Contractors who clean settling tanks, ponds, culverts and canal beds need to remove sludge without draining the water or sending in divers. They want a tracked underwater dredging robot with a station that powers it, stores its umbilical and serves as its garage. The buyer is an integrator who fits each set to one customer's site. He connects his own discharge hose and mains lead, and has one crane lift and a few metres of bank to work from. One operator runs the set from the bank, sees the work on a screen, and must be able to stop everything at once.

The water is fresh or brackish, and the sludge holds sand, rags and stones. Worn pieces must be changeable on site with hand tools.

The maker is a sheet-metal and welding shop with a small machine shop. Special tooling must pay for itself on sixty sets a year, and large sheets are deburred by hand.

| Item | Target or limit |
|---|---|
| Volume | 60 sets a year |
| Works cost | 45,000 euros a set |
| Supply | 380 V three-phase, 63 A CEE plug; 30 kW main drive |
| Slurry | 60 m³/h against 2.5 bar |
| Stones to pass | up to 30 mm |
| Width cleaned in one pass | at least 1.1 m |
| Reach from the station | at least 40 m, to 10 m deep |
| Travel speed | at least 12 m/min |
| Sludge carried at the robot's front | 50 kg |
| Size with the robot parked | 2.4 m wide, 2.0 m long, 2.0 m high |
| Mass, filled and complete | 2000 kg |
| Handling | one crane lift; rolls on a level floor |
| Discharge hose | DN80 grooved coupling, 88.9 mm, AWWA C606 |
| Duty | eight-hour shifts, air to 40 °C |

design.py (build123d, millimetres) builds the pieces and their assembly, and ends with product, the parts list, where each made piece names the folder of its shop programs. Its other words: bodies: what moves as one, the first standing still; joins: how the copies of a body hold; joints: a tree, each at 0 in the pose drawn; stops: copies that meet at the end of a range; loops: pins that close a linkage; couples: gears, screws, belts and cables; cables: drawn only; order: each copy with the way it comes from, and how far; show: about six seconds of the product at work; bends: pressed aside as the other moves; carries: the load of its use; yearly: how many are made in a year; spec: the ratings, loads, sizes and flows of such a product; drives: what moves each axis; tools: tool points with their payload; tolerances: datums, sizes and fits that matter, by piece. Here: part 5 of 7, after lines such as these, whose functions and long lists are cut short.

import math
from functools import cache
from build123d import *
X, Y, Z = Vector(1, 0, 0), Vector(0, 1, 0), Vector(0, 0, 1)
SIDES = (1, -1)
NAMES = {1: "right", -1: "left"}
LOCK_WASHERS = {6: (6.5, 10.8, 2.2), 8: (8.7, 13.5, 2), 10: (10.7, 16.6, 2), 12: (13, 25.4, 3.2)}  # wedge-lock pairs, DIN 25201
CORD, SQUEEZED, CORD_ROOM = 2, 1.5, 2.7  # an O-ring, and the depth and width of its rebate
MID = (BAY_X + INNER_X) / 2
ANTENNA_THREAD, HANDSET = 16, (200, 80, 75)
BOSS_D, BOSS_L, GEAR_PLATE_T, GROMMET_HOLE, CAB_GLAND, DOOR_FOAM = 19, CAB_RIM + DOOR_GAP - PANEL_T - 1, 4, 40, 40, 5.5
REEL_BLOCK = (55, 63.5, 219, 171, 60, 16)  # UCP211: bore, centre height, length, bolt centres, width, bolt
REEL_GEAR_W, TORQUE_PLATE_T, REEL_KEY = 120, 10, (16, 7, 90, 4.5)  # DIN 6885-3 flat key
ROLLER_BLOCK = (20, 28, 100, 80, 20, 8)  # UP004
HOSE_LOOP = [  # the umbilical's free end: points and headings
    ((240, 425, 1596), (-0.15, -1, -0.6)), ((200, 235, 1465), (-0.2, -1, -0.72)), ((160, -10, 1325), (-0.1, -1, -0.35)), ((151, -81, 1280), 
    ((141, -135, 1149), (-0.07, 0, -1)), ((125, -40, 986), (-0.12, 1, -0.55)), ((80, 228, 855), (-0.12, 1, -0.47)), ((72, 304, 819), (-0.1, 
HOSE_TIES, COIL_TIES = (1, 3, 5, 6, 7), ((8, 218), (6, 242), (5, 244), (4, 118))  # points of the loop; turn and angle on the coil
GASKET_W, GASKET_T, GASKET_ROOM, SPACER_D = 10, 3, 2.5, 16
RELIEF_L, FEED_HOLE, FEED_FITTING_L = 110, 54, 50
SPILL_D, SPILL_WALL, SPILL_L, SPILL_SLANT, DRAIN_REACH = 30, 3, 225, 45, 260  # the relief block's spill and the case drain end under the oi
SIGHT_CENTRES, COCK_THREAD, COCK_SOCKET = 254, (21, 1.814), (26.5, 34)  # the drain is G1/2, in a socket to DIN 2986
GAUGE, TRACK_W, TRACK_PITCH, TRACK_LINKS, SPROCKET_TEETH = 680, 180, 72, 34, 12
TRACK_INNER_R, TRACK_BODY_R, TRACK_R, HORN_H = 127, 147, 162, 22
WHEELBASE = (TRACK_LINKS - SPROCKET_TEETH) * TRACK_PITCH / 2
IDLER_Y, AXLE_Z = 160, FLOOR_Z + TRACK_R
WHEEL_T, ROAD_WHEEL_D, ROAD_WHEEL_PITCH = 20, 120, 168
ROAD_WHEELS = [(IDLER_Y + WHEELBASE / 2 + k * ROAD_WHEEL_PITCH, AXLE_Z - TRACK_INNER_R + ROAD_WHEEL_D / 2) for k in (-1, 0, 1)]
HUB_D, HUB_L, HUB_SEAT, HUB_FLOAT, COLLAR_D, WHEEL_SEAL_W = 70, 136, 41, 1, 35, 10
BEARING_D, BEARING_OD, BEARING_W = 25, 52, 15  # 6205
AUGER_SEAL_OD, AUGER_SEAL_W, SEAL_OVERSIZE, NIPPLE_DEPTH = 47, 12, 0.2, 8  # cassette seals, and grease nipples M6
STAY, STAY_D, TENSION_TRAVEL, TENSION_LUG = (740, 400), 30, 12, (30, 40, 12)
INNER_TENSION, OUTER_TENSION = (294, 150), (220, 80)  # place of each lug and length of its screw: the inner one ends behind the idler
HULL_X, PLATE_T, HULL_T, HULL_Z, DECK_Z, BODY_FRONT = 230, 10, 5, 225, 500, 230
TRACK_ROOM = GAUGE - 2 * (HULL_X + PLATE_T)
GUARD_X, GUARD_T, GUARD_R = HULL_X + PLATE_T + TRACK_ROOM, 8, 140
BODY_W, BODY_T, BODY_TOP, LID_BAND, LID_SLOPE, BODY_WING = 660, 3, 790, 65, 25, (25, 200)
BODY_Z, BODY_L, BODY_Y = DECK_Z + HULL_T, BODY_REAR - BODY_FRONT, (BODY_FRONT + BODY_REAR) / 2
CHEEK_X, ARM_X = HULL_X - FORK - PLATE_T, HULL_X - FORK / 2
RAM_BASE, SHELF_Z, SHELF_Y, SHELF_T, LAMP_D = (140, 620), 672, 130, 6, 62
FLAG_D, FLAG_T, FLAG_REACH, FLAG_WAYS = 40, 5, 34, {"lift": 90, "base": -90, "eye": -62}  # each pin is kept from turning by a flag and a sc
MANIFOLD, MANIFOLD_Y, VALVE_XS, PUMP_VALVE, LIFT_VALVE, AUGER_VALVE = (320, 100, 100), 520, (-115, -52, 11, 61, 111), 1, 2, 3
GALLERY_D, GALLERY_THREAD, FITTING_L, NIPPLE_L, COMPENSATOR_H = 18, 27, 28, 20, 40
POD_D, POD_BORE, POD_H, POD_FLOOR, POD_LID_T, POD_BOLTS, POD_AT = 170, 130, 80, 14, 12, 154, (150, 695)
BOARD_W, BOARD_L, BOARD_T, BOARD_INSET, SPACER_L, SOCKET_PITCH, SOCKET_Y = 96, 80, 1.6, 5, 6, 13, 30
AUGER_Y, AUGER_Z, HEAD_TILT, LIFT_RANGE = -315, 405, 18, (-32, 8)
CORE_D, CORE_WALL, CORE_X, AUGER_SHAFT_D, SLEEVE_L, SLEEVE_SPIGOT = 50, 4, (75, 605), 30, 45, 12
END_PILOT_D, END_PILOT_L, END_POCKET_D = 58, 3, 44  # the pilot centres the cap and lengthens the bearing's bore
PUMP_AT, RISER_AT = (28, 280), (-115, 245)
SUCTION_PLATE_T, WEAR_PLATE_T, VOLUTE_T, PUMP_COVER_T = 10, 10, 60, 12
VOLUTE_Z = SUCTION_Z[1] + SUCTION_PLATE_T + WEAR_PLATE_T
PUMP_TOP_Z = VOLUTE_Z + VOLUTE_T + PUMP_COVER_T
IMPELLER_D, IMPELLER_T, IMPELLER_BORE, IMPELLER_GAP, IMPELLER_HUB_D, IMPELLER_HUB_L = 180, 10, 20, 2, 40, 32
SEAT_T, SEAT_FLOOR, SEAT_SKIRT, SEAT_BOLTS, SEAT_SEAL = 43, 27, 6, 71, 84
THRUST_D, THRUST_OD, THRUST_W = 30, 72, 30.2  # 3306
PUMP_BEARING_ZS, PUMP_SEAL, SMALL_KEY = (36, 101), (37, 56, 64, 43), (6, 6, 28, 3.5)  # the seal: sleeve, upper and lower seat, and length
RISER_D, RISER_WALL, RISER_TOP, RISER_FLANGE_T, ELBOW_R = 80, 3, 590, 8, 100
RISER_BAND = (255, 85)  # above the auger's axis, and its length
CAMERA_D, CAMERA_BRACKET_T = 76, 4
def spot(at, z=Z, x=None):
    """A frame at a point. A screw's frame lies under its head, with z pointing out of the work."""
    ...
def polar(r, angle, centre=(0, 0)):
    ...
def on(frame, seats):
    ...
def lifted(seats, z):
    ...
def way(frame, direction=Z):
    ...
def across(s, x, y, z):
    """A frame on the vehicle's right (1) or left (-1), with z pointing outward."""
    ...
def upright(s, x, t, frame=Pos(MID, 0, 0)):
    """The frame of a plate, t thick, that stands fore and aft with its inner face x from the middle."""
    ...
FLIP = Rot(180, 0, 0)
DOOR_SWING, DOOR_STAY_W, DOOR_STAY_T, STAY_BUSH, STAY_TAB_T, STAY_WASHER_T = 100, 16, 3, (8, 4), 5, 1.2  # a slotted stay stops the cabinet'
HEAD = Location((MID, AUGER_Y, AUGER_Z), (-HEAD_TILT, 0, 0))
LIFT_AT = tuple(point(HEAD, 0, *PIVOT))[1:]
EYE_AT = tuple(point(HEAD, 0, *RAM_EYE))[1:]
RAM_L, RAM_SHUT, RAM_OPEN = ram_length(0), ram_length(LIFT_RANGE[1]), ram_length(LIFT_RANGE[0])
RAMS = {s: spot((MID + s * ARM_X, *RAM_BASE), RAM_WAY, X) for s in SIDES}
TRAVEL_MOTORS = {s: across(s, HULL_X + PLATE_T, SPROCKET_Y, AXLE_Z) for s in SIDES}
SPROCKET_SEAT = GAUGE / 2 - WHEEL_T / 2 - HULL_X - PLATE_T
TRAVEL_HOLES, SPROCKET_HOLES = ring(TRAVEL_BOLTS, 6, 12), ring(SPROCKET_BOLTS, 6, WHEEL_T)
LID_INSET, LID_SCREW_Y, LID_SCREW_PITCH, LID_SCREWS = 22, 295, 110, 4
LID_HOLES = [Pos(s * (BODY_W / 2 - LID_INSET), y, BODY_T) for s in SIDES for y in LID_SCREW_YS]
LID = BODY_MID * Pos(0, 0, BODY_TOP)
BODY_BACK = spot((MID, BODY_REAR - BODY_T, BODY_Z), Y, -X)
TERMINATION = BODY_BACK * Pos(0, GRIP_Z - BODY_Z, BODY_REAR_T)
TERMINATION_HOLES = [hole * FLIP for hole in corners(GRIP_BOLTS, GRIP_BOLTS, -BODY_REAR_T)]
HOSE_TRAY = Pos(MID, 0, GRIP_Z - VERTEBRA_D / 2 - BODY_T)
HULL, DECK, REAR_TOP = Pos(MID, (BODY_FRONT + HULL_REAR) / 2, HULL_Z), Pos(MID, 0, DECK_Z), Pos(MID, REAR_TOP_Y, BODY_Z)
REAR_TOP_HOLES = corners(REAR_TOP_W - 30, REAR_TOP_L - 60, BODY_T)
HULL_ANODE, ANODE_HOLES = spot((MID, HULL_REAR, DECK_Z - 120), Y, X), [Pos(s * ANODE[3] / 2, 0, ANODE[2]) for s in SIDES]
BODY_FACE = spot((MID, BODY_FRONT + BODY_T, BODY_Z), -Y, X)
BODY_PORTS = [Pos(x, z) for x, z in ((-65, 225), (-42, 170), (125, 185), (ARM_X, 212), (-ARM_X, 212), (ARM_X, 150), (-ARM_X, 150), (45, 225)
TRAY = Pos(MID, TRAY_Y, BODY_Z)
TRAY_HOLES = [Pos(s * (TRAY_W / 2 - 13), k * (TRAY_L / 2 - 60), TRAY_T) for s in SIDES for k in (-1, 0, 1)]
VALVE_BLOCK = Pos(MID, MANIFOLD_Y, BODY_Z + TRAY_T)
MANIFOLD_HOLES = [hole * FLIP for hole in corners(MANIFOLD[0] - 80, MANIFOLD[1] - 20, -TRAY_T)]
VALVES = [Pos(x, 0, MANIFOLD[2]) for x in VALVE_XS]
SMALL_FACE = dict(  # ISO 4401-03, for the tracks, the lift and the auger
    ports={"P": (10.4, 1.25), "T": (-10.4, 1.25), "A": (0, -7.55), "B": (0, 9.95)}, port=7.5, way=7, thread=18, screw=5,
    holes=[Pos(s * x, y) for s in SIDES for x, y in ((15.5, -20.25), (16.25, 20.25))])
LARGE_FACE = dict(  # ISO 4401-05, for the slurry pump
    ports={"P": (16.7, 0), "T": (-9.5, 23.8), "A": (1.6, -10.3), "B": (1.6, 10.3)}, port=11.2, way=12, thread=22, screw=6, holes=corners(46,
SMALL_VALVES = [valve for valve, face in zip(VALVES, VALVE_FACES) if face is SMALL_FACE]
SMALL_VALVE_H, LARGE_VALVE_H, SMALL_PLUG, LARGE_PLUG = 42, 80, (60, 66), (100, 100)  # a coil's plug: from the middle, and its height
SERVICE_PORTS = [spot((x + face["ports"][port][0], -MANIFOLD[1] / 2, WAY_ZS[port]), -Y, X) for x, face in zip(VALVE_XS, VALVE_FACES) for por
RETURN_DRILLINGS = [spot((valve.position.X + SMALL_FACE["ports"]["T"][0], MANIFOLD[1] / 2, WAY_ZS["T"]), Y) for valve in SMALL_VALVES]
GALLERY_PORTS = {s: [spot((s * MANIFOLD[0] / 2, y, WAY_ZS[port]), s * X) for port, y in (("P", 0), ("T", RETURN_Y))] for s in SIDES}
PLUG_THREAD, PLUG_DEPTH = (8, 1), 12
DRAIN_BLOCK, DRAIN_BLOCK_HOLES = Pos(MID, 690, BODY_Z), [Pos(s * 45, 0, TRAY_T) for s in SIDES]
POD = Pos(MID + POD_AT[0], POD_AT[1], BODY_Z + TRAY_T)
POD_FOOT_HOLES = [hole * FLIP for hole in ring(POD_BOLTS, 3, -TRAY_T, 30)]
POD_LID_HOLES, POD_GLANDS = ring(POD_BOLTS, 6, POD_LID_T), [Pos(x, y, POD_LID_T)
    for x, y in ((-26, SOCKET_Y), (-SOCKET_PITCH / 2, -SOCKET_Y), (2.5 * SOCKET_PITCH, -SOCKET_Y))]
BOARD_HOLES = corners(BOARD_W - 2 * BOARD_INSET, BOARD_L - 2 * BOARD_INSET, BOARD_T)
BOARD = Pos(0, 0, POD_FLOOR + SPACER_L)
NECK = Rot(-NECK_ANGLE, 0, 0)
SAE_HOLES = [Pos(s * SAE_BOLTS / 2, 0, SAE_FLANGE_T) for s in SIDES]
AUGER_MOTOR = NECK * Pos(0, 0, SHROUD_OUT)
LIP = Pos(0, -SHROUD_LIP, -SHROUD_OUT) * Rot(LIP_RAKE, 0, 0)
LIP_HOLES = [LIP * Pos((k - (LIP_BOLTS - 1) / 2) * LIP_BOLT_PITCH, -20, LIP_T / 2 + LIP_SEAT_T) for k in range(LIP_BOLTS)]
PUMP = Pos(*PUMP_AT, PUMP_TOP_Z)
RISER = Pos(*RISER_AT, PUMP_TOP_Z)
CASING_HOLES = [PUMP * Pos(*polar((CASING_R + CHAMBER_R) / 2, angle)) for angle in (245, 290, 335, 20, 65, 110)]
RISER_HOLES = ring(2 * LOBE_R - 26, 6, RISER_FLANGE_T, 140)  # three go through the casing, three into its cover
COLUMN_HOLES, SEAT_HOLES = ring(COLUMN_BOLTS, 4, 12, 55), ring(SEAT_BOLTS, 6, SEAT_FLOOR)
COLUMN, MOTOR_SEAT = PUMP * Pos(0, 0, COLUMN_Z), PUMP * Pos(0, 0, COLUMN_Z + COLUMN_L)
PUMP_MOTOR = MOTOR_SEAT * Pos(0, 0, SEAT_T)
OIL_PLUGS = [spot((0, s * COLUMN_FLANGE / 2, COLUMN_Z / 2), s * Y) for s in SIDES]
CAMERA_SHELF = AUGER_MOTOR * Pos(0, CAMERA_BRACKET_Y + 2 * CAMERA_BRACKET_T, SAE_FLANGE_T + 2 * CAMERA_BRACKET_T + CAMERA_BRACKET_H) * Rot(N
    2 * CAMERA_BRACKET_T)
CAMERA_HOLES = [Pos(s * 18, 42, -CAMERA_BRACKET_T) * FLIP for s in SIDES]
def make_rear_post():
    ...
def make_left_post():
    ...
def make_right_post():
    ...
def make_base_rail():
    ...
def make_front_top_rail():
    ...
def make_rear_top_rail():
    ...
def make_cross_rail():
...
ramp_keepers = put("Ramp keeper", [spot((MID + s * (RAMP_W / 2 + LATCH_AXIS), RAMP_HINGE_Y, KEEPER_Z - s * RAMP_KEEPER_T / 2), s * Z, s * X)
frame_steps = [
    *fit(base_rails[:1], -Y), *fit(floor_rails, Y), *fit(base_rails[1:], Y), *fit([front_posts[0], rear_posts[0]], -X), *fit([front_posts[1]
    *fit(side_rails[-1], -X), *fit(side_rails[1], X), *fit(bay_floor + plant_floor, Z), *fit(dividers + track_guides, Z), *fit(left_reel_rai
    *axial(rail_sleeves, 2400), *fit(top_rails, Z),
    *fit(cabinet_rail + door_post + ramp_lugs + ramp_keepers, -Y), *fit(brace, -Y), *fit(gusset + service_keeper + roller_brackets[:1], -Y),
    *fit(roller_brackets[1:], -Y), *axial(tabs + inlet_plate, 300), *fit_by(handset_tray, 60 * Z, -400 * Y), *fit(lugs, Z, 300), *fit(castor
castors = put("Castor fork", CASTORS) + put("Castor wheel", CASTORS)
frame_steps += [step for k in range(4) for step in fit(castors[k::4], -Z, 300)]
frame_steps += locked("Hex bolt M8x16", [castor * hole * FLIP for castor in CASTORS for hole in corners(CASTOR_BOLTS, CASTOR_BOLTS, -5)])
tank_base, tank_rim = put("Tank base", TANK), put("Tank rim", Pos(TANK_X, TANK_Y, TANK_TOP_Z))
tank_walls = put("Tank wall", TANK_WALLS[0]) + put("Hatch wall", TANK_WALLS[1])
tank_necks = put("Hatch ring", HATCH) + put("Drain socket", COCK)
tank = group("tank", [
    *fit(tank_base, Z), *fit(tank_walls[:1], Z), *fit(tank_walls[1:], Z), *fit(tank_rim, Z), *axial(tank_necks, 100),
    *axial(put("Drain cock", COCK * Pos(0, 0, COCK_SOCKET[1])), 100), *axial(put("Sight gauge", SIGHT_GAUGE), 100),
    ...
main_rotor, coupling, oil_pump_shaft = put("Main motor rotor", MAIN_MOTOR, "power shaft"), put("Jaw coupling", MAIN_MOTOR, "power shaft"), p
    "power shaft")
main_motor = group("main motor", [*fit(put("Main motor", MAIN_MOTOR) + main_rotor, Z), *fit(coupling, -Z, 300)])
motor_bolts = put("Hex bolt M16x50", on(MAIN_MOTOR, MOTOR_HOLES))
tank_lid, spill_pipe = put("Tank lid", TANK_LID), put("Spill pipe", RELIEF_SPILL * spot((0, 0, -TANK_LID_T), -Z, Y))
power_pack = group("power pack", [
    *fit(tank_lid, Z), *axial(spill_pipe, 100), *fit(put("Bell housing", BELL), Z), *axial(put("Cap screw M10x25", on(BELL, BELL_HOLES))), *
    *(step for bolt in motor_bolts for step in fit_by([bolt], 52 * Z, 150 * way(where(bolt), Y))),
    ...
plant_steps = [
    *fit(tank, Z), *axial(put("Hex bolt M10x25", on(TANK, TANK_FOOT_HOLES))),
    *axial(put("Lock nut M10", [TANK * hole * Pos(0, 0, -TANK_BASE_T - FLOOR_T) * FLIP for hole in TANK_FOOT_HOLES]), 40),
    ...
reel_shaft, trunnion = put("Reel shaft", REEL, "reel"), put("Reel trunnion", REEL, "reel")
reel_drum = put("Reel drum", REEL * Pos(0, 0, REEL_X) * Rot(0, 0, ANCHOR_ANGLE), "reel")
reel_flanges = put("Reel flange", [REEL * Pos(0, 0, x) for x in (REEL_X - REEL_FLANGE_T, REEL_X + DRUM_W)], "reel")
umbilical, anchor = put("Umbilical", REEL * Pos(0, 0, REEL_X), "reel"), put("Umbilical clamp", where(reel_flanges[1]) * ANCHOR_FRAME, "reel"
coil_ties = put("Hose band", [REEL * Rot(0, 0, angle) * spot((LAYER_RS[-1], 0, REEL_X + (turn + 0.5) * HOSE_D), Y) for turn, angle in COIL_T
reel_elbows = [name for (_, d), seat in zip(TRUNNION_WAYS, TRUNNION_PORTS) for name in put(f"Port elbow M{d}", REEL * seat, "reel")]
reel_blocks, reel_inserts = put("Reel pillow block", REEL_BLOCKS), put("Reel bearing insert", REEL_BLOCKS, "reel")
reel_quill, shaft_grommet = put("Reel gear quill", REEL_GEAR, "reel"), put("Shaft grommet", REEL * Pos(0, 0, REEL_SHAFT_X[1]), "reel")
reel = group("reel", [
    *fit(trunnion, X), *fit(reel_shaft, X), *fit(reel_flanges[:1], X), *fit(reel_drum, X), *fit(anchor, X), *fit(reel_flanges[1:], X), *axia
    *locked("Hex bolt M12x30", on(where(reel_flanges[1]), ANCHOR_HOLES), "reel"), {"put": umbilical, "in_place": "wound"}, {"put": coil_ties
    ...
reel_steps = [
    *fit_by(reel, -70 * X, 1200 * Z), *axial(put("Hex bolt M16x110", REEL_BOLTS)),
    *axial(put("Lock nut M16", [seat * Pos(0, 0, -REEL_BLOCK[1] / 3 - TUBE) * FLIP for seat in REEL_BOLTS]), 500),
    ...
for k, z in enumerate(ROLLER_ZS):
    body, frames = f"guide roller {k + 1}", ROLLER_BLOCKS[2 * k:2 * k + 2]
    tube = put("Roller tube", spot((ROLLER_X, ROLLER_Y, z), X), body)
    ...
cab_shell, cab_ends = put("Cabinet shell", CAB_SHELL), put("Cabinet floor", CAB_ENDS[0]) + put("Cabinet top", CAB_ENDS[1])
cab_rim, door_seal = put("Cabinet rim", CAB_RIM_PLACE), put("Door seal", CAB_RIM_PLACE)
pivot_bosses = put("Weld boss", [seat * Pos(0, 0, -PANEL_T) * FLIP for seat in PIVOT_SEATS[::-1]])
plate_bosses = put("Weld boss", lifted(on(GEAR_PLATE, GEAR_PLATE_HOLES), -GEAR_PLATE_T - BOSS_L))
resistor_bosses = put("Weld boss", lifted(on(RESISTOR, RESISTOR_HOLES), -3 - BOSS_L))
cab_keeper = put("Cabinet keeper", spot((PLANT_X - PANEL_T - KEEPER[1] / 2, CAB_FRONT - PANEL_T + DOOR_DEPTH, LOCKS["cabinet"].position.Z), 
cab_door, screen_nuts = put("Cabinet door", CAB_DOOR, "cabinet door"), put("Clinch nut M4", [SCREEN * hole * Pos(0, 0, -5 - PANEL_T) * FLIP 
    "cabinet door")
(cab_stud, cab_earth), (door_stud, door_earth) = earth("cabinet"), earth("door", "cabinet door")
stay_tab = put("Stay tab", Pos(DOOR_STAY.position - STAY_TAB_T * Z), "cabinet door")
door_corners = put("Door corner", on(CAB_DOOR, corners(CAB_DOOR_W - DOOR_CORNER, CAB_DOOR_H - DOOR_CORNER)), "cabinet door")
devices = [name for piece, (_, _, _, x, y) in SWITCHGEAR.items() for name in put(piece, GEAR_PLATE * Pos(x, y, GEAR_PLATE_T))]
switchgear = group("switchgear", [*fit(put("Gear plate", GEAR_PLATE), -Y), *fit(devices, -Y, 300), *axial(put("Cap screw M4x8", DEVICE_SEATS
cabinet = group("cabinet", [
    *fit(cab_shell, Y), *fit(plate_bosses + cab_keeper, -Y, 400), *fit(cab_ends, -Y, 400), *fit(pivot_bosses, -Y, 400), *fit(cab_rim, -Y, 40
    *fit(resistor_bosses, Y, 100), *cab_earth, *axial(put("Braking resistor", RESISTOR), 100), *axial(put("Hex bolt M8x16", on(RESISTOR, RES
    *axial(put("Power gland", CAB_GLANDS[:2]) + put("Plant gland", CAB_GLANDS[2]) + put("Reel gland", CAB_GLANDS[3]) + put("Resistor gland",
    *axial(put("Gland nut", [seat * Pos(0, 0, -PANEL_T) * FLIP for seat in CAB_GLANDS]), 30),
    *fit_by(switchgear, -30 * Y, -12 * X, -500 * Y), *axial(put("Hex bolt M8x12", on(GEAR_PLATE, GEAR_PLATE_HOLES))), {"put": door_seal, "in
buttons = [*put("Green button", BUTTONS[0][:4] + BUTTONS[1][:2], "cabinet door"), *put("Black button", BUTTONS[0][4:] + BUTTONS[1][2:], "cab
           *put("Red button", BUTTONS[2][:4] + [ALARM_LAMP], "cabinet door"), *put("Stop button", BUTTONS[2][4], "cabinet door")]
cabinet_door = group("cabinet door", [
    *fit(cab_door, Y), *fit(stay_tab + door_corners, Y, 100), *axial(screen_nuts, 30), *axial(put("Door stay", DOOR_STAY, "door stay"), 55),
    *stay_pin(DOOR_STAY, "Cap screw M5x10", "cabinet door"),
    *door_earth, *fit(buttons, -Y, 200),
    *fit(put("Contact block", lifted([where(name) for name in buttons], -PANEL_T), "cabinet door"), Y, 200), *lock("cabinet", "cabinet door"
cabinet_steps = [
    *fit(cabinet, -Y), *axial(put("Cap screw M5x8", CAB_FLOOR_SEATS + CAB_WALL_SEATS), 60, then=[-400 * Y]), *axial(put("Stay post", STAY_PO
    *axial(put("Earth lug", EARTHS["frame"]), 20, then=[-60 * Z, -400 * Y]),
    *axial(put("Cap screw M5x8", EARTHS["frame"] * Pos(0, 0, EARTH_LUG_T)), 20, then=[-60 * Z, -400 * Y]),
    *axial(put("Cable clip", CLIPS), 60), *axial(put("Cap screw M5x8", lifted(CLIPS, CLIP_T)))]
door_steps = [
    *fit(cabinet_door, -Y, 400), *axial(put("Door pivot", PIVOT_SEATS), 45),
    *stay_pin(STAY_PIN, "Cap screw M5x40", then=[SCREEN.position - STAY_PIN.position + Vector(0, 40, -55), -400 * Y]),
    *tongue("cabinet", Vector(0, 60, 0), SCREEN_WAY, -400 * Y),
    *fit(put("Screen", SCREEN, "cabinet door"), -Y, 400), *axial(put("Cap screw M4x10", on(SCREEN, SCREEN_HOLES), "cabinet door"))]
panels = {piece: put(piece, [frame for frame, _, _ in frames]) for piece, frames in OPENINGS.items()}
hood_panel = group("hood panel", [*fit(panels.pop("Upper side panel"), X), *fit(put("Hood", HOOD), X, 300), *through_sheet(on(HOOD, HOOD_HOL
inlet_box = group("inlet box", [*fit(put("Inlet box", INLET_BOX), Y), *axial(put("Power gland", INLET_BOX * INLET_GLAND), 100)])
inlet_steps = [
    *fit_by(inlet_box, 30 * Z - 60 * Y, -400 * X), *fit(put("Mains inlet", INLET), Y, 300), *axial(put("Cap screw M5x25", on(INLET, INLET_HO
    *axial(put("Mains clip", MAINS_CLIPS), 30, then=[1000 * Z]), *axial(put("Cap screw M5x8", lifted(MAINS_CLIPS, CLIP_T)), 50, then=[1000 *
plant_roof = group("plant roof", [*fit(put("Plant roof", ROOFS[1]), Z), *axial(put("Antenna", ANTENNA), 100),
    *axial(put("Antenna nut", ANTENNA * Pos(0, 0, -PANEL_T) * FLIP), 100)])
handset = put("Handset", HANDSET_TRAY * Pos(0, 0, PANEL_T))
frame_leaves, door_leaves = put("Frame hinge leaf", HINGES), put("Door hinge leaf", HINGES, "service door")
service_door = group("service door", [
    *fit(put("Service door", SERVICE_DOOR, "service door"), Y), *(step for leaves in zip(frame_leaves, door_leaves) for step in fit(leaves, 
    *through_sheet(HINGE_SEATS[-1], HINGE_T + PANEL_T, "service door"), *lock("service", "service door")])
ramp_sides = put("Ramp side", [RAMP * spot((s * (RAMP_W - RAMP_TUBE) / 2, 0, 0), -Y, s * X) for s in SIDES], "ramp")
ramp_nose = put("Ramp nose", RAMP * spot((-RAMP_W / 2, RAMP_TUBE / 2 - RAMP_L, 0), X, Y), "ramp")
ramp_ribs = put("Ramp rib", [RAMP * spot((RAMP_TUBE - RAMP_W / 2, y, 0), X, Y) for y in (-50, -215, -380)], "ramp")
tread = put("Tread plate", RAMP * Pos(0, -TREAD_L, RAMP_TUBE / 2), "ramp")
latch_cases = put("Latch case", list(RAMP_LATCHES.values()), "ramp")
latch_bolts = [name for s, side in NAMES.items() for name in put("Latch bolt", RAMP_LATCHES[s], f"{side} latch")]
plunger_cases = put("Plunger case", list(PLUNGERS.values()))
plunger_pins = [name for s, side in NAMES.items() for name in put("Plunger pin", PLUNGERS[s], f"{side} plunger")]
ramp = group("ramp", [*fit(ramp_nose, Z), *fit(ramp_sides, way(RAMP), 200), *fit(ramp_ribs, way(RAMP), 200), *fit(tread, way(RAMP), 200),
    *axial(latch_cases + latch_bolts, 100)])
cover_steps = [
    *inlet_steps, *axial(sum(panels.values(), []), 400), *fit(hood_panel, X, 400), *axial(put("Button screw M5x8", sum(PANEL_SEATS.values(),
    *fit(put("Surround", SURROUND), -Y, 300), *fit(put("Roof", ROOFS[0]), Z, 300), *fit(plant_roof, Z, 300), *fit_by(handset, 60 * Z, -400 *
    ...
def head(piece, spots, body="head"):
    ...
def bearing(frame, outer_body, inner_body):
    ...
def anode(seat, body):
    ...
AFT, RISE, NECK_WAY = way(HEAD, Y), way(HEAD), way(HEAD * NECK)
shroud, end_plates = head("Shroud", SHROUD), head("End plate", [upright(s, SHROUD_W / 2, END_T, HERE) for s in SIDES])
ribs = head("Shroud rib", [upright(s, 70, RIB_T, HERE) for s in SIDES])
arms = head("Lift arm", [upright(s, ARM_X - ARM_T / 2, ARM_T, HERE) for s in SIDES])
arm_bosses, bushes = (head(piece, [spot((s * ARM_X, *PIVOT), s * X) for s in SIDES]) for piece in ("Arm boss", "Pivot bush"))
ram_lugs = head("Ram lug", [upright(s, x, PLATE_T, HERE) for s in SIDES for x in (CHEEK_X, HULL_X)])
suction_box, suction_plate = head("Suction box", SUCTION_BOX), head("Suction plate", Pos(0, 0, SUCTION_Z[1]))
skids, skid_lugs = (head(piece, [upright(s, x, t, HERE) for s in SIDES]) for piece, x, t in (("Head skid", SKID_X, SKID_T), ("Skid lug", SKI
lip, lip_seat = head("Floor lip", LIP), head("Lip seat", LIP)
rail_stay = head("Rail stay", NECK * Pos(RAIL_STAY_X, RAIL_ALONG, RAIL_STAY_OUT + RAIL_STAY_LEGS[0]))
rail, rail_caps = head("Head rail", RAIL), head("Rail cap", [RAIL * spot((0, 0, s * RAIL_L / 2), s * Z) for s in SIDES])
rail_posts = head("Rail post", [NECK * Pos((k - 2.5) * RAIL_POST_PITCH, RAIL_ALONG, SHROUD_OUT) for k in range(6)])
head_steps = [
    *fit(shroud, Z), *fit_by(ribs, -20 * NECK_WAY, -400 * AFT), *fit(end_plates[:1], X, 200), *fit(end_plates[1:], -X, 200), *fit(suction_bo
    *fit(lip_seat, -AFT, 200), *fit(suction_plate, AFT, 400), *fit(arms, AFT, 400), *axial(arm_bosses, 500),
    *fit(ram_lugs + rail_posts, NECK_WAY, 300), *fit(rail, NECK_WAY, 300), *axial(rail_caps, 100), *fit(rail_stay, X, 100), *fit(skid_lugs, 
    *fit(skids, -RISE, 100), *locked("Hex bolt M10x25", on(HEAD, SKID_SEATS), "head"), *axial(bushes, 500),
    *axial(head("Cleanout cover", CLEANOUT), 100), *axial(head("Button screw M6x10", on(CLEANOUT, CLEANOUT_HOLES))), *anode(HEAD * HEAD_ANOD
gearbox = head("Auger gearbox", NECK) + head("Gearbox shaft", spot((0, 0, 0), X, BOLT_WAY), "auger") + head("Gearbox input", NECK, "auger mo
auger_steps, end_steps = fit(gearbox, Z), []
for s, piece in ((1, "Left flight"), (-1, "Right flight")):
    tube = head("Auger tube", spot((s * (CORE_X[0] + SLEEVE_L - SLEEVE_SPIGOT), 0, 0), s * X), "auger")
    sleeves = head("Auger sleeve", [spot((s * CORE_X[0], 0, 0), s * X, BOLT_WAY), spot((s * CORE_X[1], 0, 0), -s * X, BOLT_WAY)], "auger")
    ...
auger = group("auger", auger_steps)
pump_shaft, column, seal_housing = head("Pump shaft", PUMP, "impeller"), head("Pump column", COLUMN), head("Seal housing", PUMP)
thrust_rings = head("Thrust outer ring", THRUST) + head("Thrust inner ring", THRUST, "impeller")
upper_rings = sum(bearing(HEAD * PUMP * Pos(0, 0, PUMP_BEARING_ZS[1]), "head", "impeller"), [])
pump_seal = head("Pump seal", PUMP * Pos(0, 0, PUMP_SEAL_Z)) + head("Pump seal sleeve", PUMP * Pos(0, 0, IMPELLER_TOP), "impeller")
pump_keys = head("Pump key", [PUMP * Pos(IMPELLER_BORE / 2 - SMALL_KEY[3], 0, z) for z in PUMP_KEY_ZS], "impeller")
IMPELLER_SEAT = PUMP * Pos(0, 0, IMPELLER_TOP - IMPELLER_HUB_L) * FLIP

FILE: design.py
join("press", thrust_rings[1:] + upper_rings[1:], pump_shaft)
spindle = group("pump spindle", [*fit(pump_shaft, RISE), *fit(thrust_rings, -RISE, 200), *fit(upper_rings, RISE, 200), *fit(pump_keys[1:], X, 100),
    *fit(head("Pump coupling", PUMP * Pos(0, 0, COUPLING_Z), "impeller"), RISE, 200),
    *axial(head("Set screw M6x8", PUMP * Pos(0, 0, COUPLING_Z) * COUPLING_SCREW, "impeller"))])
pump = group("pump", [
    *fit(column, RISE), *fit(spindle, -RISE, 400), *fit(head("Column seal", COLUMN * Pos(0, 0, SQUEEZED / 2)), -RISE, 200), *fit(seal_housing, -RISE, 200),
    *fit(pump_seal, -RISE, 200), *axial(head("Oil plug", lifted(on(PUMP, OIL_PLUGS), -1)), 30),
    *fit(head("Pump cover", Pos(0, 0, PUMP_TOP_Z - PUMP_COVER_T)), -RISE, 200), *axial(head("Cap screw M8x45", on(COLUMN, COLUMN_HOLES))),
    *axial(head("Seat seal", MOTOR_SEAT * Pos(0, 0, -SQUEEZED / 2)), 100), *fit(head("Motor seat", MOTOR_SEAT), RISE, 100),
    *axial(head("Cap screw M6x40", on(MOTOR_SEAT, SEAT_HOLES))),
    *axial(head("Pilot seal", PUMP_MOTOR * Pos(0, 0, -SQUEEZED / 2)), 100),
    *fit(head("Pump motor", PUMP_MOTOR * Rot(0, 0, 180)) + head("Pump motor shaft", PUMP_MOTOR, "impeller"), RISE, 200),
    *axial(head("Cap screw M12x35", on(PUMP_MOTOR, SAE_HOLES))),
    *fit(pump_keys[:1], X, 300), *fit(head("Impeller", PUMP * Pos(0, 0, IMPELLER_TOP), "impeller"), -RISE, 200), *axial(head("Pin washer", IMPELLER_SEAT, "impeller"), 100),
    *locked("Hex bolt M8x16", [HEAD * IMPELLER_SEAT * Pos(0, 0, 3)], "impeller")])
riser_flange, riser_tube = head("Riser flange", RISER), head("Riser tube", RISER * Pos(0, 0, 1))
elbow, ferrule = head("Riser elbow", Pos(*RISER_AT, RISER_TOP)), head("Outlet ferrule", Pos(*RISER_AT, RISER_TOP) * spot((0, -ELBOW_R, ELBOW_R), -Y))
riser_band = head("Riser band", Pos(*RISER_AT, RISER_BAND[0]))
join("clamp", riser_band, riser_tube)
pair("weld", riser_flange + riser_tube + elbow, riser_tube + elbow + ferrule)
riser = group("riser", [*fit(riser_flange, RISE), *fit(riser_tube, RISE, 100), *fit(elbow, RISE, 100), *fit(ferrule, -AFT, 100)])
camera = group("camera", [*fit(head("Camera bracket", CAMERA_BRACKET), Z), *fit(head("Camera", CAMERA_SHELF), RISE, 100),
    *axial(head("Cap screw M5x12", on(CAMERA_SHELF, CAMERA_HOLES)))])
head_steps += [
    *fit(head("Wear plate", Pos(0, 0, VOLUTE_Z - WEAR_PLATE_T)), RISE, 400), *fit(head("Volute", Pos(0, 0, VOLUTE_Z)), RISE, 400), *fit(pump, RISE, 400),
    *axial(head("Cap screw M8x90", CASING_HOLES)), *fit(riser, RISE, 400),
    *locked("Cap screw M8x100", on(HEAD * RISER, RISER_HOLES[:3]), "head", 360), *locked("Cap screw M8x20", on(HEAD * RISER, RISER_HOLES[3:]), "head", 360),
    {"put": riser_band, "in_place": "wound"},
    *fit_by(auger, -20 * NECK_WAY, -400 * AFT), *fit_by(head("Auger motor", AUGER_MOTOR) + head("Auger motor shaft", AUGER_MOTOR, "auger motor shaft"), 56 * NECK_WAY,
        400 * RISE), *fit_by(camera, 60 * NECK_WAY, -400 * way(HEAD * NECK, Y)),
    *axial(head("Cap screw M12x40", lifted(on(AUGER_MOTOR, SAE_HOLES), CAMERA_BRACKET_T)), 60, then=[400 * RISE]), *end_steps,
    *fit(lip, -way(HEAD * LIP), 200), *locked("Hex bolt M8x16", on(HEAD, LIP_HOLES), "head", 20, [-400 * AFT])]
dredge_head = group("head", head_steps)


# Chassis
def chassis(piece, spots):
    return put(piece, spots, "vehicle")


hull, deck = chassis("Hull", HULL), chassis("Deck", DECK)
side_plates, cheeks = chassis("Side plate", [upright(s, HULL_X, PLATE_T) for s in SIDES]), chassis("Cheek", [upright(s, CHEEK_X, PLATE_T) for s in SIDES])
body_front, body_rear = chassis("Body front", BODY_FACE), chassis("Body rear", BODY_BACK)
body_sides = [name for s, piece in zip(SIDES, ("Body side", "Left body side")) for name in chassis(piece, spot((MID + s * BODY_W / 2, BODY_Y, BODY_Z), -s * X, -s * Y))]
hose_tray = chassis("Hose tray", HOSE_TRAY)
lid_nuts = chassis("Clinch nut M6", [LID * hole * Pos(0, 0, -2 * BODY_T) * FLIP for hole in LID_HOLES])
SHELVES = [Pos(MID + s * ARM_X, SHELF_Y, SHELF_Z) for s in SIDES]
shelves = chassis("Lamp shelf", SHELVES)
inner_lugs = chassis("Tension lug", [spot((MID + s * (HULL_X + PLATE_T), INNER_TENSION[0], AXLE_Z), Y, s * X) for s in SIDES])
body_grommets = chassis("Body grommet", on(BODY_FACE, BODY_PORTS))
join("weld", side_plates, hull + deck)
join("weld", deck, body_front + body_rear + body_sides)
join("weld", body_sides, body_front + body_rear)
join("weld", hose_tray, deck + body_sides[1:])
pair("press", lid_nuts, LID_SCREWS * body_sides[:1] + LID_SCREWS * body_sides[1:])
join("weld", cheeks, hull + body_front)
join("snap", body_grommets, body_front)
pair("weld", shelves + shelves + inner_lugs, cheeks + side_plates + side_plates)
nutted_sides = [name for k, side in enumerate(body_sides) for name in group(f"body side {k + 1}", [*fit([side], Z), *axial(lid_nuts[LID_SCREWS * k:][:LID_SCREWS], 30)])]
vehicle_steps = [
    *fit(hull, Z), *fit(side_plates[:1], X), *fit(side_plates[1:], -X), *fit(deck, Z), *fit(body_front + body_rear, Z), *fit(nutted_sides, Z), *fit(hose_tray, -X),
    *fit(cheeks, -Y), *fit(shelves, -Y), *fit(inner_lugs, -Y), *fit(body_grommets, -Y),
    *fit_by(chassis("Lamp", lifted(SHELVES, SHELF_T)), 25 * Z, -300 * Y), *axial(chassis("Lock nut M10", [shelf * FLIP for shelf in SHELVES]), 30),
    *(step for s, side in NAMES.items() for step in fit(put("Ram barrel", RAMS[s], f"{side} ram") + put("Ram rod", RAMS[s] * Pos(0, 0, RAM_L), f"{side} ram rod"), -Y)),
    *fit(dredge_head, -Y)]


def pinned(s, pin, at, body, turn=0):
    seat = spot((MID + s * (HULL_X + PLATE_T), *at), s * X, (0, *polar(1, FLAG_WAYS[pin] + turn)))
    shaft, flag = put("Pivot pin", seat, body), put("Pin flag", seat, body)
    join("weld", flag, shaft)
    flagged = group(f"{NAMES[s]} {pin} pin", [*fit(shaft, Z), *axial(flag, 100)])
    return [*fit(flagged, s * X, 500), *locked("Hex bolt M8x16", [seat * Pos(FLAG_REACH, 0, FLAG_T)], body),
        *axial(put("Grease nipple", seat * PIN_NIPPLE * Rot(0, 0, 180 * (pin != "lift")), body), 10)]


def wheel(s, side, label, disc, at):
    """A road wheel or idler on its axle, with bearings, seals and collars."""
    body, frame = f"{side} {label}", across(s, GAUGE / 2, *at)
    hub, rim, axle = put("Wheel hub", frame, body), put(disc, across(s, (GAUGE - WHEEL_T) / 2, *at), body), chassis("Axle", frame)
    join("weld", rim, hub)
    steps = [*fit(hub, Z), *fit(rim, X, 200), *axial(put("Oil plug", lifted([frame * HUB_PLUG], -1), body), 30), *fit(axle, X, 300)]
    for end in (frame, frame * FLIP):
        outer, inner = bearing(end * Pos(0, 0, HUB_SEAT), body, "vehicle")
        seal = put("Wheel seal", end * Pos(0, 0, HUB_SEAT + BEARING_W + 1), body)
        join("press", outer + seal, hub)
        collar = end * Pos(0, 0, HUB_SEAT + BEARING_W)
        steps += [*fit(outer + inner, way(end), 100), *axial(seal, 100), *axial(chassis("Axle seal", collar * Pos(0, 0, CORD_ROOM / 2)), 100),
            *axial(chassis("Seal collar", collar), 100)]
    return group(body, steps)


def axle_bolts(seats, *then):
    return locked("Hex bolt M12x30", seats, "vehicle", 105, then)


def tension_screw(lug, place, length, *moves):
    """Bears on the idler's collar, and is locked by a nut."""
    seat = where(lug) * Pos(TENSION_LUG[0] - 6, 0, 0)
    return [*axial(chassis("Nut M10", seat * Pos(0, 0, TENSION_LUG[2])), 12, then=moves[-1:]),
        *fit_by(chassis(f"Hex bolt M10x{length}", seat * Pos(0, 0, IDLER_Y + COLLAR_D / 2 + length - place)), (length + 80) * Y, *moves)]


for s in SIDES:
    vehicle_steps += [*pinned(s, "lift", LIFT_AT, "vehicle"), *pinned(s, "base", RAM_BASE, "vehicle"), *pinned(s, "eye", EYE_AT, "head", -HEAD_TILT)]
for k, (s, side) in enumerate(NAMES.items()):
    motor, sprocket = TRAVEL_MOTORS[s], TRAVEL_MOTORS[s] * Pos(0, 0, SPROCKET_SEAT)
    axles = [(IDLER_Y, AXLE_Z), *ROAD_WHEELS, STAY]
    idler = wheel(s, side, "idler", "Idler disc", axles[0])
    road_wheels = [name for n, at in enumerate(ROAD_WHEELS) for name in wheel(s, side, f"road wheel {n + 1}", "Road wheel disc", at)]
    guard, outer_lug = chassis("Track guard", upright(s, GUARD_X, GUARD_T)), chassis("Tension lug", spot((MID + s * GUARD_X, OUTER_TENSION[0], AXLE_Z), Y, -s * X))
    join("weld", guard, outer_lug)
    guard = group(f"{side} guard", [*fit(guard, Z), *fit(outer_lug, -s * X, 100), *tension_screw(outer_lug[0], *OUTER_TENSION)])
    # The endless track is laid round the loose sprocket and idler, and the three slide on together; the road wheels then drop between its horns
    track = group(f"{side} track", [*fit(put("Sprocket", sprocket, f"{side} sprocket"), Z), *fit(idler, Z),
        {"put": chassis("Rubber track", Pos(MID + s * GAUGE / 2, IDLER_Y + WHEELBASE / 2, AXLE_Z)), "in_place": "wound"}])
    vehicle_steps += [
        *fit(chassis("Travel motor", motor) + put("Travel hub", motor, f"{side} sprocket"), s * X, 500), *locked("Cap screw M10x25", on(motor, TRAVEL_HOLES), "vehicle"),
        *fit(track, s * X, 500), *locked("Cap screw M10x35", on(sprocket, SPROCKET_HOLES), f"{side} sprocket"),
        *(step for name in road_wheels for step in fit_by([name], (HORN_H + 3) * Z, 500 * s * X)),
        *fit(chassis("Guard stay", across(s, HULL_X + PLATE_T + TRACK_ROOM / 2, *STAY)), s * X, 500),
        *axle_bolts([across(s, HULL_X, *axles[0]) * FLIP], -400 * Z), *axle_bolts([across(s, HULL_X, *at) * FLIP for at in axles[1:]], 800 * Z),
        *fit(guard, s * X, 300), *axle_bolts([across(s, GUARD_X + GUARD_T, *at) for at in axles]),
        *tension_screw(inner_lugs[k], *INNER_TENSION, 25 * Z, 400 * s * X)]

# Valves, pod and lid
manifold = chassis("Manifold", VALVE_BLOCK)
plugs = chassis("Drilling plug", on(VALVE_BLOCK, RETURN_DRILLINGS))
fittings = [
    *chassis("Gallery plug", on(VALVE_BLOCK, GALLERY_PORTS[1])), *chassis("Gallery fitting", on(VALVE_BLOCK, GALLERY_PORTS[-1])),
    *(name for k, port in enumerate(SERVICE_PORTS)
        for name in chassis({LIFT_VALVE: "Twin fitting", PUMP_VALVE: "Pump fitting"}.get(k // 2, "Service fitting"), VALVE_BLOCK * port))]
VALVE_SEATS = [VALVE_BLOCK * valve * Pos(0, 0, COMPENSATOR_H * (k != PUMP_VALVE)) for k, valve in enumerate(VALVES)]
valves = [name for k, seat in enumerate(VALVE_SEATS) for name in chassis({PUMP_VALVE: "Pump valve", AUGER_VALVE: "Auger valve"}.get(k, "Solenoid valve"), seat)]
valve_bank = group("valve bank", [
    *fit(manifold, Z), *axial(plugs + fittings, 100), *fit(chassis("Pressure compensator", on(VALVE_BLOCK, SMALL_VALVES)), Z, 200), *fit(valves, Z, 200),
    *axial(chassis("Cap screw M5x90", [VALVE_BLOCK * valve * hole for valve in SMALL_VALVES for hole in lifted(SMALL_FACE["holes"], COMPENSATOR_H + SMALL_VALVE_H)])),
    *axial(chassis("Cap screw M6x90", on(VALVE_SEATS[PUMP_VALVE], lifted(LARGE_FACE["holes"], LARGE_VALVE_H))))])
POD_LID = POD * Pos(0, 0, POD_H)
pod = group("pod", [
    *fit(chassis("Pod", POD), Z), *fit(chassis("Board spacer", lifted(on(POD * BOARD, BOARD_HOLES), -BOARD_T - SPACER_L)), Z, 100),
    *fit(chassis("Driver board", POD * BOARD), Z, 100), *axial(chassis("Cap screw M3x12", on(POD * BOARD, BOARD_HOLES))),
    *fit(chassis("Pod seal", POD_LID * Pos(0, 0, -POD_SEAL[2] / 2)), Z, 100), *fit(chassis("Pod lid", POD_LID), Z, 100),
    *axial(chassis("Cap screw M6x25", on(POD_LID, POD_LID_HOLES))),
    *axial([name for piece, seat in zip(("Supply gland", "Valve gland", "Light gland"), POD_GLANDS) for name in chassis(piece, POD_LID * seat)], 100)])
tray = group("valve tray", [*fit(chassis("Valve tray", TRAY), Z), *fit(chassis("Drain block", DRAIN_BLOCK), -Z, 100),
    *axial(chassis("Hex bolt M8x16", on(DRAIN_BLOCK, DRAIN_BLOCK_HOLES))), *fit(pod, Z, 300), *fit(valve_bank, Z, 300),
    *axial(chassis("Hex bolt M8x16", on(VALVE_BLOCK, MANIFOLD_HOLES) + on(POD, POD_FOOT_HOLES)))])
vehicle = group("vehicle", vehicle_steps + [
    *fit(chassis("Rear top", REAR_TOP), Z), *axial(chassis("Button screw M5x8", on(REAR_TOP, REAR_TOP_HOLES))), *anode(HULL_ANODE, "vehicle"),
    *axial(chassis("Umbilical termination", TERMINATION), 400), *axial(chassis("Hex bolt M10x25", on(TERMINATION, TERMINATION_HOLES)), 40, then=[400 * Z]),
    *fit(tray, Z), *axial(chassis("Cap screw M5x10", on(TRAY, TRAY_HOLES))),
    *fit_by(chassis("Body lid", LID), 2 * Z, 1000 * X), *axial(chassis("Button screw M6x10", on(LID, LID_HOLES)))])

order += frame_steps + plant_steps + reel_steps + cabinet_steps + cover_steps + door_steps + fit(vehicle, -Y)
order.append({"put": put("Hose band", [spot(*HOSE_LOOP[k]) * Pos(0, 0, -4) for k in HOSE_TIES]), "in_place": "tied"})


def copies(piece, shape):
    return [place * shape for place in places[piece]]


if __name__ == "__main__":
    assembly = Compound(children=[
        *copies("Left post", make_left_post()),  # Left post
        *copies("Right post", make_right_post()),  # Right post
        *copies("Rear post", make_rear_post()),  # Rear post
        *copies("Base rail", make_base_rail()),  # Base rail
        *copies("Front top rail", make_front_top_rail()),  # Front top rail
        *copies("Rear top rail", make_rear_top_rail()),  # Rear top rail
        *copies("Cross rail", make_cross_rail()),  # Cross rail
        *copies("Left rail", make_left_rail()),  # Left rail
        *copies("Front divider", make_front_divider()),  # Front divider
        *copies("Rear divider", make_rear_divider()),  # Rear divider
        *copies("Cabinet rail", make_cabinet_rail()),  # Cabinet rail
        *copies("Left reel rail", make_left_reel_rail()),  # Left reel rail
        *copies("Right reel rail", make_right_reel_rail()),  # Right reel rail
        *copies("Rail sleeve", make_rail_sleeve()),  # Rail sleeve
        *copies("Door post", make_door_post()),  # Door post
        *copies("Brace", make_brace()),  # Brace
        *copies("Gusset", make_gusset()),  # Gusset
        *copies("Lifting lug", make_lifting_lug()),  # Lifting lug
        *copies("Panel tab", make_panel_tab()),  # Panel tab
        *copies("Inlet plate", make_inlet_plate()),  # Inlet plate
        *copies("Handset tray", make_handset_tray()),  # Handset tray
        *copies("Castor plate", make_castor_plate()),  # Castor plate
        *copies("Bay floor", make_bay_floor()),  # Bay floor
        *copies("Plant floor", make_plant_floor()),  # Plant floor
        *copies("Track guide", make_track_guide()),  # Track guide
        *copies("Roller bracket", make_roller_bracket()),  # Roller bracket
        *copies("Door keeper", make_door_keeper()),  # Door keeper
        *copies("Ramp lug", make_ramp_lug()),  # Ramp lug
        *copies("Ramp keeper", make_ramp_keeper()),  # Ramp keeper
        *copies("Castor fork", make_castor_fork()),  # Castor fork
        *copies("Castor wheel", make_castor_wheel()),  # Castor wheel
        *copies("Lock washer M8", make_ring(*LOCK_WASHERS[8])),  # Lock washer M8
        *copies("Hex bolt M8x16", make_hex_bolt(8, 16)),  # Hex bolt M8x16
        *copies("Tank base", make_tank_base()),  # Tank base
        *copies("Tank rim", make_tank_rim()),  # Tank rim
        *copies("Tank wall", make_tank_wall()),  # Tank wall
        *copies("Hatch wall", make_hatch_wall()),  # Hatch wall
        *copies("Hatch ring", make_hatch_ring()),  # Hatch ring
        *copies("Hatch gasket", make_hatch_gasket()),  # Hatch gasket
        *copies("Hatch cover", make_hatch_cover()),  # Hatch cover
        *copies("Sight gauge", make_sight_gauge()),  # Sight gauge
        *copies("Drain socket", make_ring(COCK_THREAD[0], *COCK_SOCKET)),  # Drain socket
        *copies("Drain cock", make_drain_cock()),  # Drain cock
        *copies("Main motor rotor", make_main_motor_rotor()),  # Main motor rotor
        *copies("Jaw coupling", make_jaw_coupling()),  # Jaw coupling
        *copies("Oil pump shaft", make_oil_pump_shaft()),  # Oil pump shaft
        *copies("Main motor", make_main_motor()),  # Main motor
        *copies("Lock nut M16", make_nut(16, locking=True)),  # Lock nut M16
        *copies("Tank lid", make_tank_lid()),  # Tank lid
        *copies("Spill pipe", make_spill_pipe()),  # Spill pipe
        *copies("Bell housing", make_bell_housing()),  # Bell housing
        *copies("Hex bolt M16x50", make_hex_bolt(16, 50)),  # Hex bolt M16x50
        *copies("Oil pump", make_oil_pump()),  # Oil pump
        *copies("Cap screw M12x35", make_cap_screw(12, 35)),  # Cap screw M12x35
        *copies("Return filter", make_return_filter()),  # Return filter
        *copies("Cap screw M8x20", make_cap_screw(8, 20)),  # Cap screw M8x20
        *copies("Relief block", make_relief_block()),  # Relief block
        *copies("Feed fitting", make_port_fitting(GALLERY_THREAD, length=FEED_FITTING_L)),  # Feed fitting
        *copies("Cap screw M8x70", make_cap_screw(8, 70)),  # Cap screw M8x70
        *copies("Tank breather", make_tank_fitting(50, 20)),  # Tank breather
        *copies("Tank sensor", make_tank_fitting(26, 380)),  # Tank sensor
        *copies("Drain fitting", make_tank_fitting(18, DRAIN_REACH)),  # Drain fitting
        *copies("Hex bolt M10x25", make_hex_bolt(10, 25)),  # Hex bolt M10x25
        *copies("Lock nut M10", make_nut(10, locking=True)),  # Lock nut M10
        *copies("Tank gasket", make_tank_gasket()),  # Tank gasket
        *copies("Lid spacer", make_ring(8.4, SPACER_D, GASKET_ROOM)),  # Lid spacer
        *copies("Hex bolt M8x25", make_hex_bolt(8, 25)),  # Hex bolt M8x25
        *copies("Oil cooler", make_oil_cooler()),  # Oil cooler
        *copies("Cooler fan", make_cooler_fan()),  # Cooler fan
        *copies("Hex bolt M8x20", make_hex_bolt(8, 20)),  # Hex bolt M8x20
        *copies("Lock nut M8", make_nut(8, locking=True)),  # Lock nut M8
        *copies("Reel shaft", make_reel_shaft()),  # Reel shaft
        *copies("Reel trunnion", make_reel_trunnion()),  # Reel trunnion
        *copies("Reel drum", make_reel_drum()),  # Reel drum
        *copies("Reel flange", make_reel_flange()),  # Reel flange
        *copies("Umbilical", make_umbilical()),  # Umbilical
        *copies("Umbilical clamp", make_umbilical_clamp()),  # Umbilical clamp
        *copies("Port elbow M27", make_port_elbow(27)),  # Port elbow M27
        *copies("Port elbow M22", make_port_elbow(22)),  # Port elbow M22
        *copies("Reel pillow block", make_pillow_block(REEL_BLOCK)),  # Reel pillow block
        *copies("Reel bearing insert", make_bearing_insert(REEL_BLOCK)),  # Reel bearing insert
        *copies("Reel gear quill", make_reel_gear_quill()),  # Reel gear quill
        *copies("Shaft grommet", make_shaft_grommet()),  # Shaft grommet
        *copies("Reel key", make_key(REEL_KEY)),  # Reel key
        *copies("Reel gearmotor", make_reel_gearmotor()),  # Reel gearmotor
        *copies("Torque plate", make_torque_plate()),  # Torque plate
        *copies("Set screw M8x10", make_set_screw(8, 10)),  # Set screw M8x10
        *copies("Hex bolt M16x110", make_hex_bolt(16, 110)),  # Hex bolt M16x110
        *copies("Hex bolt M16x90", make_hex_bolt(16, 90)),  # Hex bolt M16x90
        *copies("Slip ring stator", make_slip_ring_stator()),  # Slip ring stator
        *copies("Slip ring rotor", make_slip_ring_rotor()),  # Slip ring rotor
        *copies("Cap screw M5x8", make_cap_screw(5, 8)),  # Cap screw M5x8
        *copies("Union stator", make_union_stator()),  # Union stator
        *copies("Union rotor", make_union_rotor()),  # Union rotor
        *copies("Cap screw M10x160", make_cap_screw(10, 160)),  # Cap screw M10x160
        *copies("Union stay", make_union_stay()),  # Union stay
        *copies("Cap screw M6x10", make_cap_screw(6, 10)),  # Cap screw M6x10
        *copies("Cap screw M5x10", make_cap_screw(5, 10)),  # Cap screw M5x10
        *copies("Hex bolt M8x12", make_hex_bolt(8, 12)),  # Hex bolt M8x12
        *copies("Roller tube", make_roller_tube()),  # Roller tube
        *copies("Roller journal", make_roller_journal()),  # Roller journal
        *copies("Roller pillow block", make_pillow_block(ROLLER_BLOCK)),  # Roller pillow block
        *copies("Roller bearing insert", make_bearing_insert(ROLLER_BLOCK)),  # Roller bearing insert
        *copies("Set screw M5x6", make_set_screw(5, 6)),  # Set screw M5x6
        *copies("Cabinet shell", make_cabinet_shell()),  # Cabinet shell
        *copies("Cabinet floor", make_cabinet_floor()),  # Cabinet floor
        *copies("Cabinet top", make_cabinet_top()),  # Cabinet top
        *copies("Cabinet rim", make_cabinet_rim()),  # Cabinet rim
        *copies("Door seal", make_door_seal()),  # Door seal
        *copies("Weld boss", make_weld_boss()),  # Weld boss
        *copies("Cabinet keeper", make_cabinet_keeper()),  # Cabinet keeper
        *copies("Cabinet door", make_cabinet_door()),  # Cabinet door
        *copies("Door corner", make_door_corner()),  # Door corner
        *copies("Clinch nut M4", make_clinch_nut(4)),  # Clinch nut M4
        *copies("Earth stud", make_earth_stud()),  # Earth stud
        *copies("Earth lug", make_earth_lug()),  # Earth lug
        *copies("Lock nut M6", make_nut(6, locking=True)),  # Lock nut M6
        *copies("Stay tab", make_stay_tab()),  # Stay tab
        *copies("Main breaker", make_device("Main breaker")),  # Main breaker
        *copies("Contactor", make_device("Contactor")),  # Contactor
        *copies("Soft starter", make_device("Soft starter")),  # Soft starter
        *copies("Reel inverter", make_device("Reel inverter")),  # Reel inverter
        *copies("Power supply", make_device("Power supply")),  # Power supply
        *copies("Controller", make_device("Controller")),  # Controller
        *copies("Safety relay", make_device("Safety relay")),  # Safety relay
        *copies("Radio receiver", make_device("Radio receiver")),  # Radio receiver
        *copies("Terminal strip", make_device("Terminal strip")),  # Terminal strip
        *copies("Branch breaker", make_device("Branch breaker")),  # Branch breaker
        *copies("Load relays", make_device("Load relays")),  # Load relays
        *copies("Video isolator", make_device("Video isolator")),  # Video isolator
        *copies("Braking resistor", make_braking_resistor()),  # Braking resistor
        *copies("Gear plate", make_gear_plate()),  # Gear plate
        *copies("Cap screw M4x8", make_cap_screw(4, 8)),  # Cap screw M4x8
        *copies("Power gland", make_gland("Power gland")),  # Power gland
        *copies("Plant gland", make_gland("Plant gland")),  # Plant gland
        *copies("Reel gland", make_gland("Reel gland")),  # Reel gland
        *copies("Resistor gland", make_gland("Resistor gland")),  # Resistor gland
        *copies("Gland nut", make_gland_nut(CAB_GLAND)),  # Gland nut
        *copies("Green button", make_push_button()),  # Green button
        *copies("Black button", make_push_button()),  # Black button
        *copies("Red button", make_push_button()),  # Red button
        *copies("Stop button", make_push_button(40, 30)),  # Stop button
        *copies("Door stay", make_door_stay()),  # Door stay
        *copies("Stay bush", make_ring(5.3, *STAY_BUSH)),  # Stay bush
        *copies("Stay washer", make_ring(5.3, 15, STAY_WASHER_T)),  # Stay washer
        *copies("Contact block", make_contact_block()),  # Contact block
        *copies("Lock case", make_lock_case()),  # Lock case
        *copies("Lock handle", make_lock_handle()),  # Lock handle
        *copies("Stay post", make_stay_post()),  # Stay post
        *copies("Cable clip", make_cable_clip()),  # Cable clip
        *copies("Door pivot", make_door_pivot()),  # Door pivot
        *copies("Cap screw M5x40", make_cap_screw(5, 40)),  # Cap screw M5x40
        *copies("Lock tongue", make_lock_tongue()),  # Lock tongue
        *copies("Button screw M5x10", make_button_screw(5, 10)),  # Button screw M5x10
        *copies("Screen", make_screen()),  # Screen
        *copies("Cap screw M4x10", make_cap_screw(4, 10)),  # Cap screw M4x10

        *copies("Upper side panel", make_upper_side_panel()),  # Upper side panel
        *copies("Lower side panel", make_lower_side_panel()),  # Lower side panel
        *copies("Vented side panel", make_vented_side_panel()),  # Vented side panel
        *copies("Plant rear panel", make_plant_rear_panel()),  # Plant rear panel
        *copies("Bay rear panel", make_bay_rear_panel()),  # Bay rear panel
        *copies("Vented front panel", make_vented_front_panel()),  # Vented front panel
        *copies("Hood", make_hood()),  # Hood
        *copies("Button screw M5x12", make_button_screw(5, 12)),  # Button screw M5x12
        *copies("Lock nut M5", make_nut(5, locking=True)),  # Lock nut M5
        *copies("Mains inlet", make_mains_inlet()),  # Mains inlet
        *copies("Inlet box", make_inlet_box()),  # Inlet box
        *copies("Cap screw M5x25", make_cap_screw(5, 25)),  # Cap screw M5x25
        *copies("Mains clip", make_mains_clip()),  # Mains clip
        *copies("Button screw M5x16", make_button_screw(5, 16)),  # Button screw M5x16
        *copies("Frame hinge leaf", make_frame_hinge_leaf()),  # Frame hinge leaf
        *copies("Door hinge leaf", make_door_hinge_leaf()),  # Door hinge leaf
        *copies("Service door", make_service_door()),  # Service door
        *copies("Ramp side", make_ramp_side()),  # Ramp side
        *copies("Ramp nose", make_ramp_nose()),  # Ramp nose
        *copies("Ramp rib", make_ramp_rib()),  # Ramp rib
        *copies("Tread plate", make_tread_plate()),  # Tread plate
        *copies("Latch case", make_latch_case()),  # Latch case
        *copies("Latch bolt", make_latch_bolt()),  # Latch bolt
        *copies("Plunger case", make_plunger_case()),  # Plunger case
        *copies("Plunger pin", make_plunger_pin()),  # Plunger pin
        *copies("Button screw M5x8", make_button_screw(5, 8)),  # Button screw M5x8
        *copies("Surround", make_surround()),  # Surround
        *copies("Roof", make_roof()),  # Roof
        *copies("Plant roof", make_plant_roof()),  # Plant roof
        *copies("Antenna", make_antenna()),  # Antenna
        *copies("Antenna nut", make_gland_nut(ANTENNA_THREAD)),  # Antenna nut
        *copies("Handset", make_handset()),  # Handset
        *copies("Hex bolt M12x70", make_hex_bolt(12, 70)),  # Hex bolt M12x70
        *copies("Lock nut M12", make_nut(12, locking=True)),  # Lock nut M12
        *copies("Shroud", make_shroud()),  # Shroud
        *copies("End plate", make_end_plate()),  # End plate
        *copies("Shroud rib", make_shroud_rib()),  # Shroud rib
        *copies("Lift arm", make_lift_arm()),  # Lift arm
        *copies("Arm boss", make_arm_boss()),  # Arm boss
        *copies("Pivot bush", make_pivot_bush()),  # Pivot bush
        *copies("Ram lug", make_ram_lug()),  # Ram lug
        *copies("Suction box", make_suction_box()),  # Suction box
        *copies("Cleanout cover", make_cleanout_cover()),  # Cleanout cover
        *copies("Suction plate", make_suction_plate()),  # Suction plate
        *copies("Head rail", make_head_rail()),  # Head rail
        *copies("Rail cap", make_rail_cap()),  # Rail cap
        *copies("Rail post", make_rail_post()),  # Rail post
        *copies("Rail stay", make_rail_stay()),  # Rail stay
        *copies("Floor lip", make_floor_lip()),  # Floor lip
        *copies("Lip seat", make_lip_seat()),  # Lip seat
        *copies("Head skid", make_head_skid()),  # Head skid
        *copies("Skid lug", make_skid_lug()),  # Skid lug
        *copies("Auger gearbox", make_auger_gearbox()),  # Auger gearbox
        *copies("Gearbox shaft", make_gearbox_shaft()),  # Gearbox shaft
        *copies("Gearbox input", make_gearbox_input()),  # Gearbox input
        *copies("Auger tube", make_auger_tube()),  # Auger tube
        *copies("Auger sleeve", make_auger_sleeve()),  # Auger sleeve
        *copies("Left flight", make_left_flight()),  # Left flight
        *copies("Fitted bolt M12x65", make_hex_bolt(12, 65)),  # Fitted bolt M12x65
        *copies("Auger stub", make_auger_stub()),  # Auger stub
        *copies("End housing", make_end_housing()),  # End housing
        *copies("Auger seal", make_ring(AUGER_SHAFT_D, AUGER_SEAL_OD + SEAL_OVERSIZE, AUGER_SEAL_W, 0.8)),  # Auger seal
        *copies("Bearing outer ring", make_ring(33.6, BEARING_OD, BEARING_W, 0.6)),  # Bearing outer ring
        *copies("Bearing inner ring", make_ring(BEARING_D, 33.6, BEARING_W, 0.6)),  # Bearing inner ring
        *copies("Circlip", make_circlip()),  # Circlip
        *copies("Housing seal", make_o_ring(END_PILOT_D, CORD)),  # Housing seal
        *copies("End cap", make_end_cap()),  # End cap
        *copies("Lock washer M6", make_ring(*LOCK_WASHERS[6])),  # Lock washer M6
        *copies("Cap screw M6x45", make_cap_screw(6, 45)),  # Cap screw M6x45
        *copies("Right flight", make_right_flight()),  # Right flight
        *copies("Pump shaft", make_pump_shaft()),  # Pump shaft
        *copies("Pump column", make_pump_column()),  # Pump column
        *copies("Pump seal", make_pump_seal()),  # Pump seal
        *copies("Pump seal sleeve", make_ring(THRUST_D, PUMP_SEAL[0], PUMP_BEARING_ZS[0] - IMPELLER_TOP, 0.3)),  # Pump seal sleeve
        *copies("Seal housing", make_seal_housing()),  # Seal housing
        *copies("Oil plug", make_set_screw(PLUG_THREAD[0], 8)),  # Oil plug
        *copies("Thrust outer ring", make_ring(44, THRUST_OD, THRUST_W, 0.8)),  # Thrust outer ring
        *copies("Thrust inner ring", make_ring(THRUST_D, 44, THRUST_W, 0.8)),  # Thrust inner ring
        *copies("Column seal", make_o_ring(THRUST_OD, CORD)),  # Column seal
        *copies("Seat seal", make_o_ring(SEAT_SEAL, CORD)),  # Seat seal
        *copies("Cap screw M8x45", make_cap_screw(8, 45)),  # Cap screw M8x45
        *copies("Cap screw M6x40", make_cap_screw(6, 40)),  # Cap screw M6x40
        *copies("Impeller", make_impeller()),  # Impeller
        *copies("Pump key", make_key(SMALL_KEY)),  # Pump key
        *copies("Pump coupling", make_pump_coupling()),  # Pump coupling
        *copies("Set screw M6x8", make_set_screw(6, 8)),  # Set screw M6x8
        *copies("Pump cover", make_pump_cover()),  # Pump cover
        *copies("Motor seat", make_motor_seat()),  # Motor seat
        *copies("Cap screw M6x25", make_cap_screw(6, 25)),  # Cap screw M6x25
        *copies("Pilot seal", make_o_ring(82, CORD)),  # Pilot seal
        *copies("Pump motor", make_hydraulic_motor(*PUMP_MOTOR_SIZE, IMPELLER_BORE, 6, drained=True)),  # Pump motor
        *copies("Pump motor shaft", make_motor_shaft(*PUMP_MOTOR_SIZE, IMPELLER_BORE, 54, 6)),  # Pump motor shaft
        *copies("Pin washer", make_ring(8.4, 32, 3)),  # Pin washer
        *copies("Riser flange", make_riser_flange()),  # Riser flange
        *copies("Riser tube", make_riser_tube()),  # Riser tube
        *copies("Riser band", make_riser_band()),  # Riser band
        *copies("Riser elbow", make_riser_elbow()),  # Riser elbow
        *copies("Outlet ferrule", make_outlet_ferrule()),  # Outlet ferrule
        *copies("Camera bracket", make_camera_bracket()),  # Camera bracket
        *copies("Camera", make_camera()),  # Camera
        *copies("Cap screw M5x12", make_cap_screw(5, 12)),  # Cap screw M5x12
        *copies("Volute", make_volute()),  # Volute
        *copies("Wear plate", make_wear_plate()),  # Wear plate
        *copies("Cap screw M8x90", make_cap_screw(8, 90)),  # Cap screw M8x90
        *copies("Cap screw M8x100", make_cap_screw(8, 100)),  # Cap screw M8x100
        *copies("Auger motor", make_hydraulic_motor(*AUGER_MOTOR_SIZE, 25, 6)),  # Auger motor
        *copies("Auger motor shaft", make_motor_shaft(*AUGER_MOTOR_SIZE, 25, 53, 8)),  # Auger motor shaft
        *copies("Cap screw M12x40", make_cap_screw(12, 40)),  # Cap screw M12x40
        *copies("Hull", make_hull()),  # Hull
        *copies("Deck", make_deck()),  # Deck
        *copies("Side plate", make_side_plate()),  # Side plate
        *copies("Cheek", make_cheek()),  # Cheek
        *copies("Body front", make_body_front()),  # Body front
        *copies("Body rear", make_body_rear()),  # Body rear
        *copies("Body side", make_body_side()),  # Body side
        *copies("Left body side", make_left_body_side()),  # Left body side
        *copies("Hose tray", make_hose_tray()),  # Hose tray
        *copies("Rear top", make_rear_top()),  # Rear top
        *copies("Clinch nut M6", make_clinch_nut(6)),  # Clinch nut M6
        *copies("Lamp shelf", make_lamp_shelf()),  # Lamp shelf
        *copies("Tension lug", make_tension_lug()),  # Tension lug
        *copies("Body grommet", make_grommet(BODY_T)),  # Body grommet
        *copies("Lamp", make_lamp()),  # Lamp
        *copies("Ram barrel", make_ram_barrel()),  # Ram barrel
        *copies("Ram rod", make_ram_rod()),  # Ram rod
        *copies("Pivot pin", make_pivot_pin()),  # Pivot pin
        *copies("Pin flag", make_pin_flag()),  # Pin flag
        *copies("Grease nipple", make_grease_nipple()),  # Grease nipple
        *copies("Wheel hub", make_wheel_hub()),  # Wheel hub
        *copies("Idler disc", make_idler_disc()),  # Idler disc
        *copies("Axle", make_axle()),  # Axle
        *copies("Wheel seal", make_ring(COLLAR_D, BEARING_OD + SEAL_OVERSIZE, WHEEL_SEAL_W, 0.8)),  # Wheel seal
        *copies("Axle seal", make_o_ring(BEARING_D, CORD)),  # Axle seal
        *copies("Seal collar", make_seal_collar()),  # Seal collar
        *copies("Road wheel disc", make_road_wheel_disc()),  # Road wheel disc
        *copies("Track guard", make_track_guard()),  # Track guard
        *copies("Nut M10", make_nut(10)),  # Nut M10
        *copies("Hex bolt M10x80", make_hex_bolt(10, 80)),  # Hex bolt M10x80
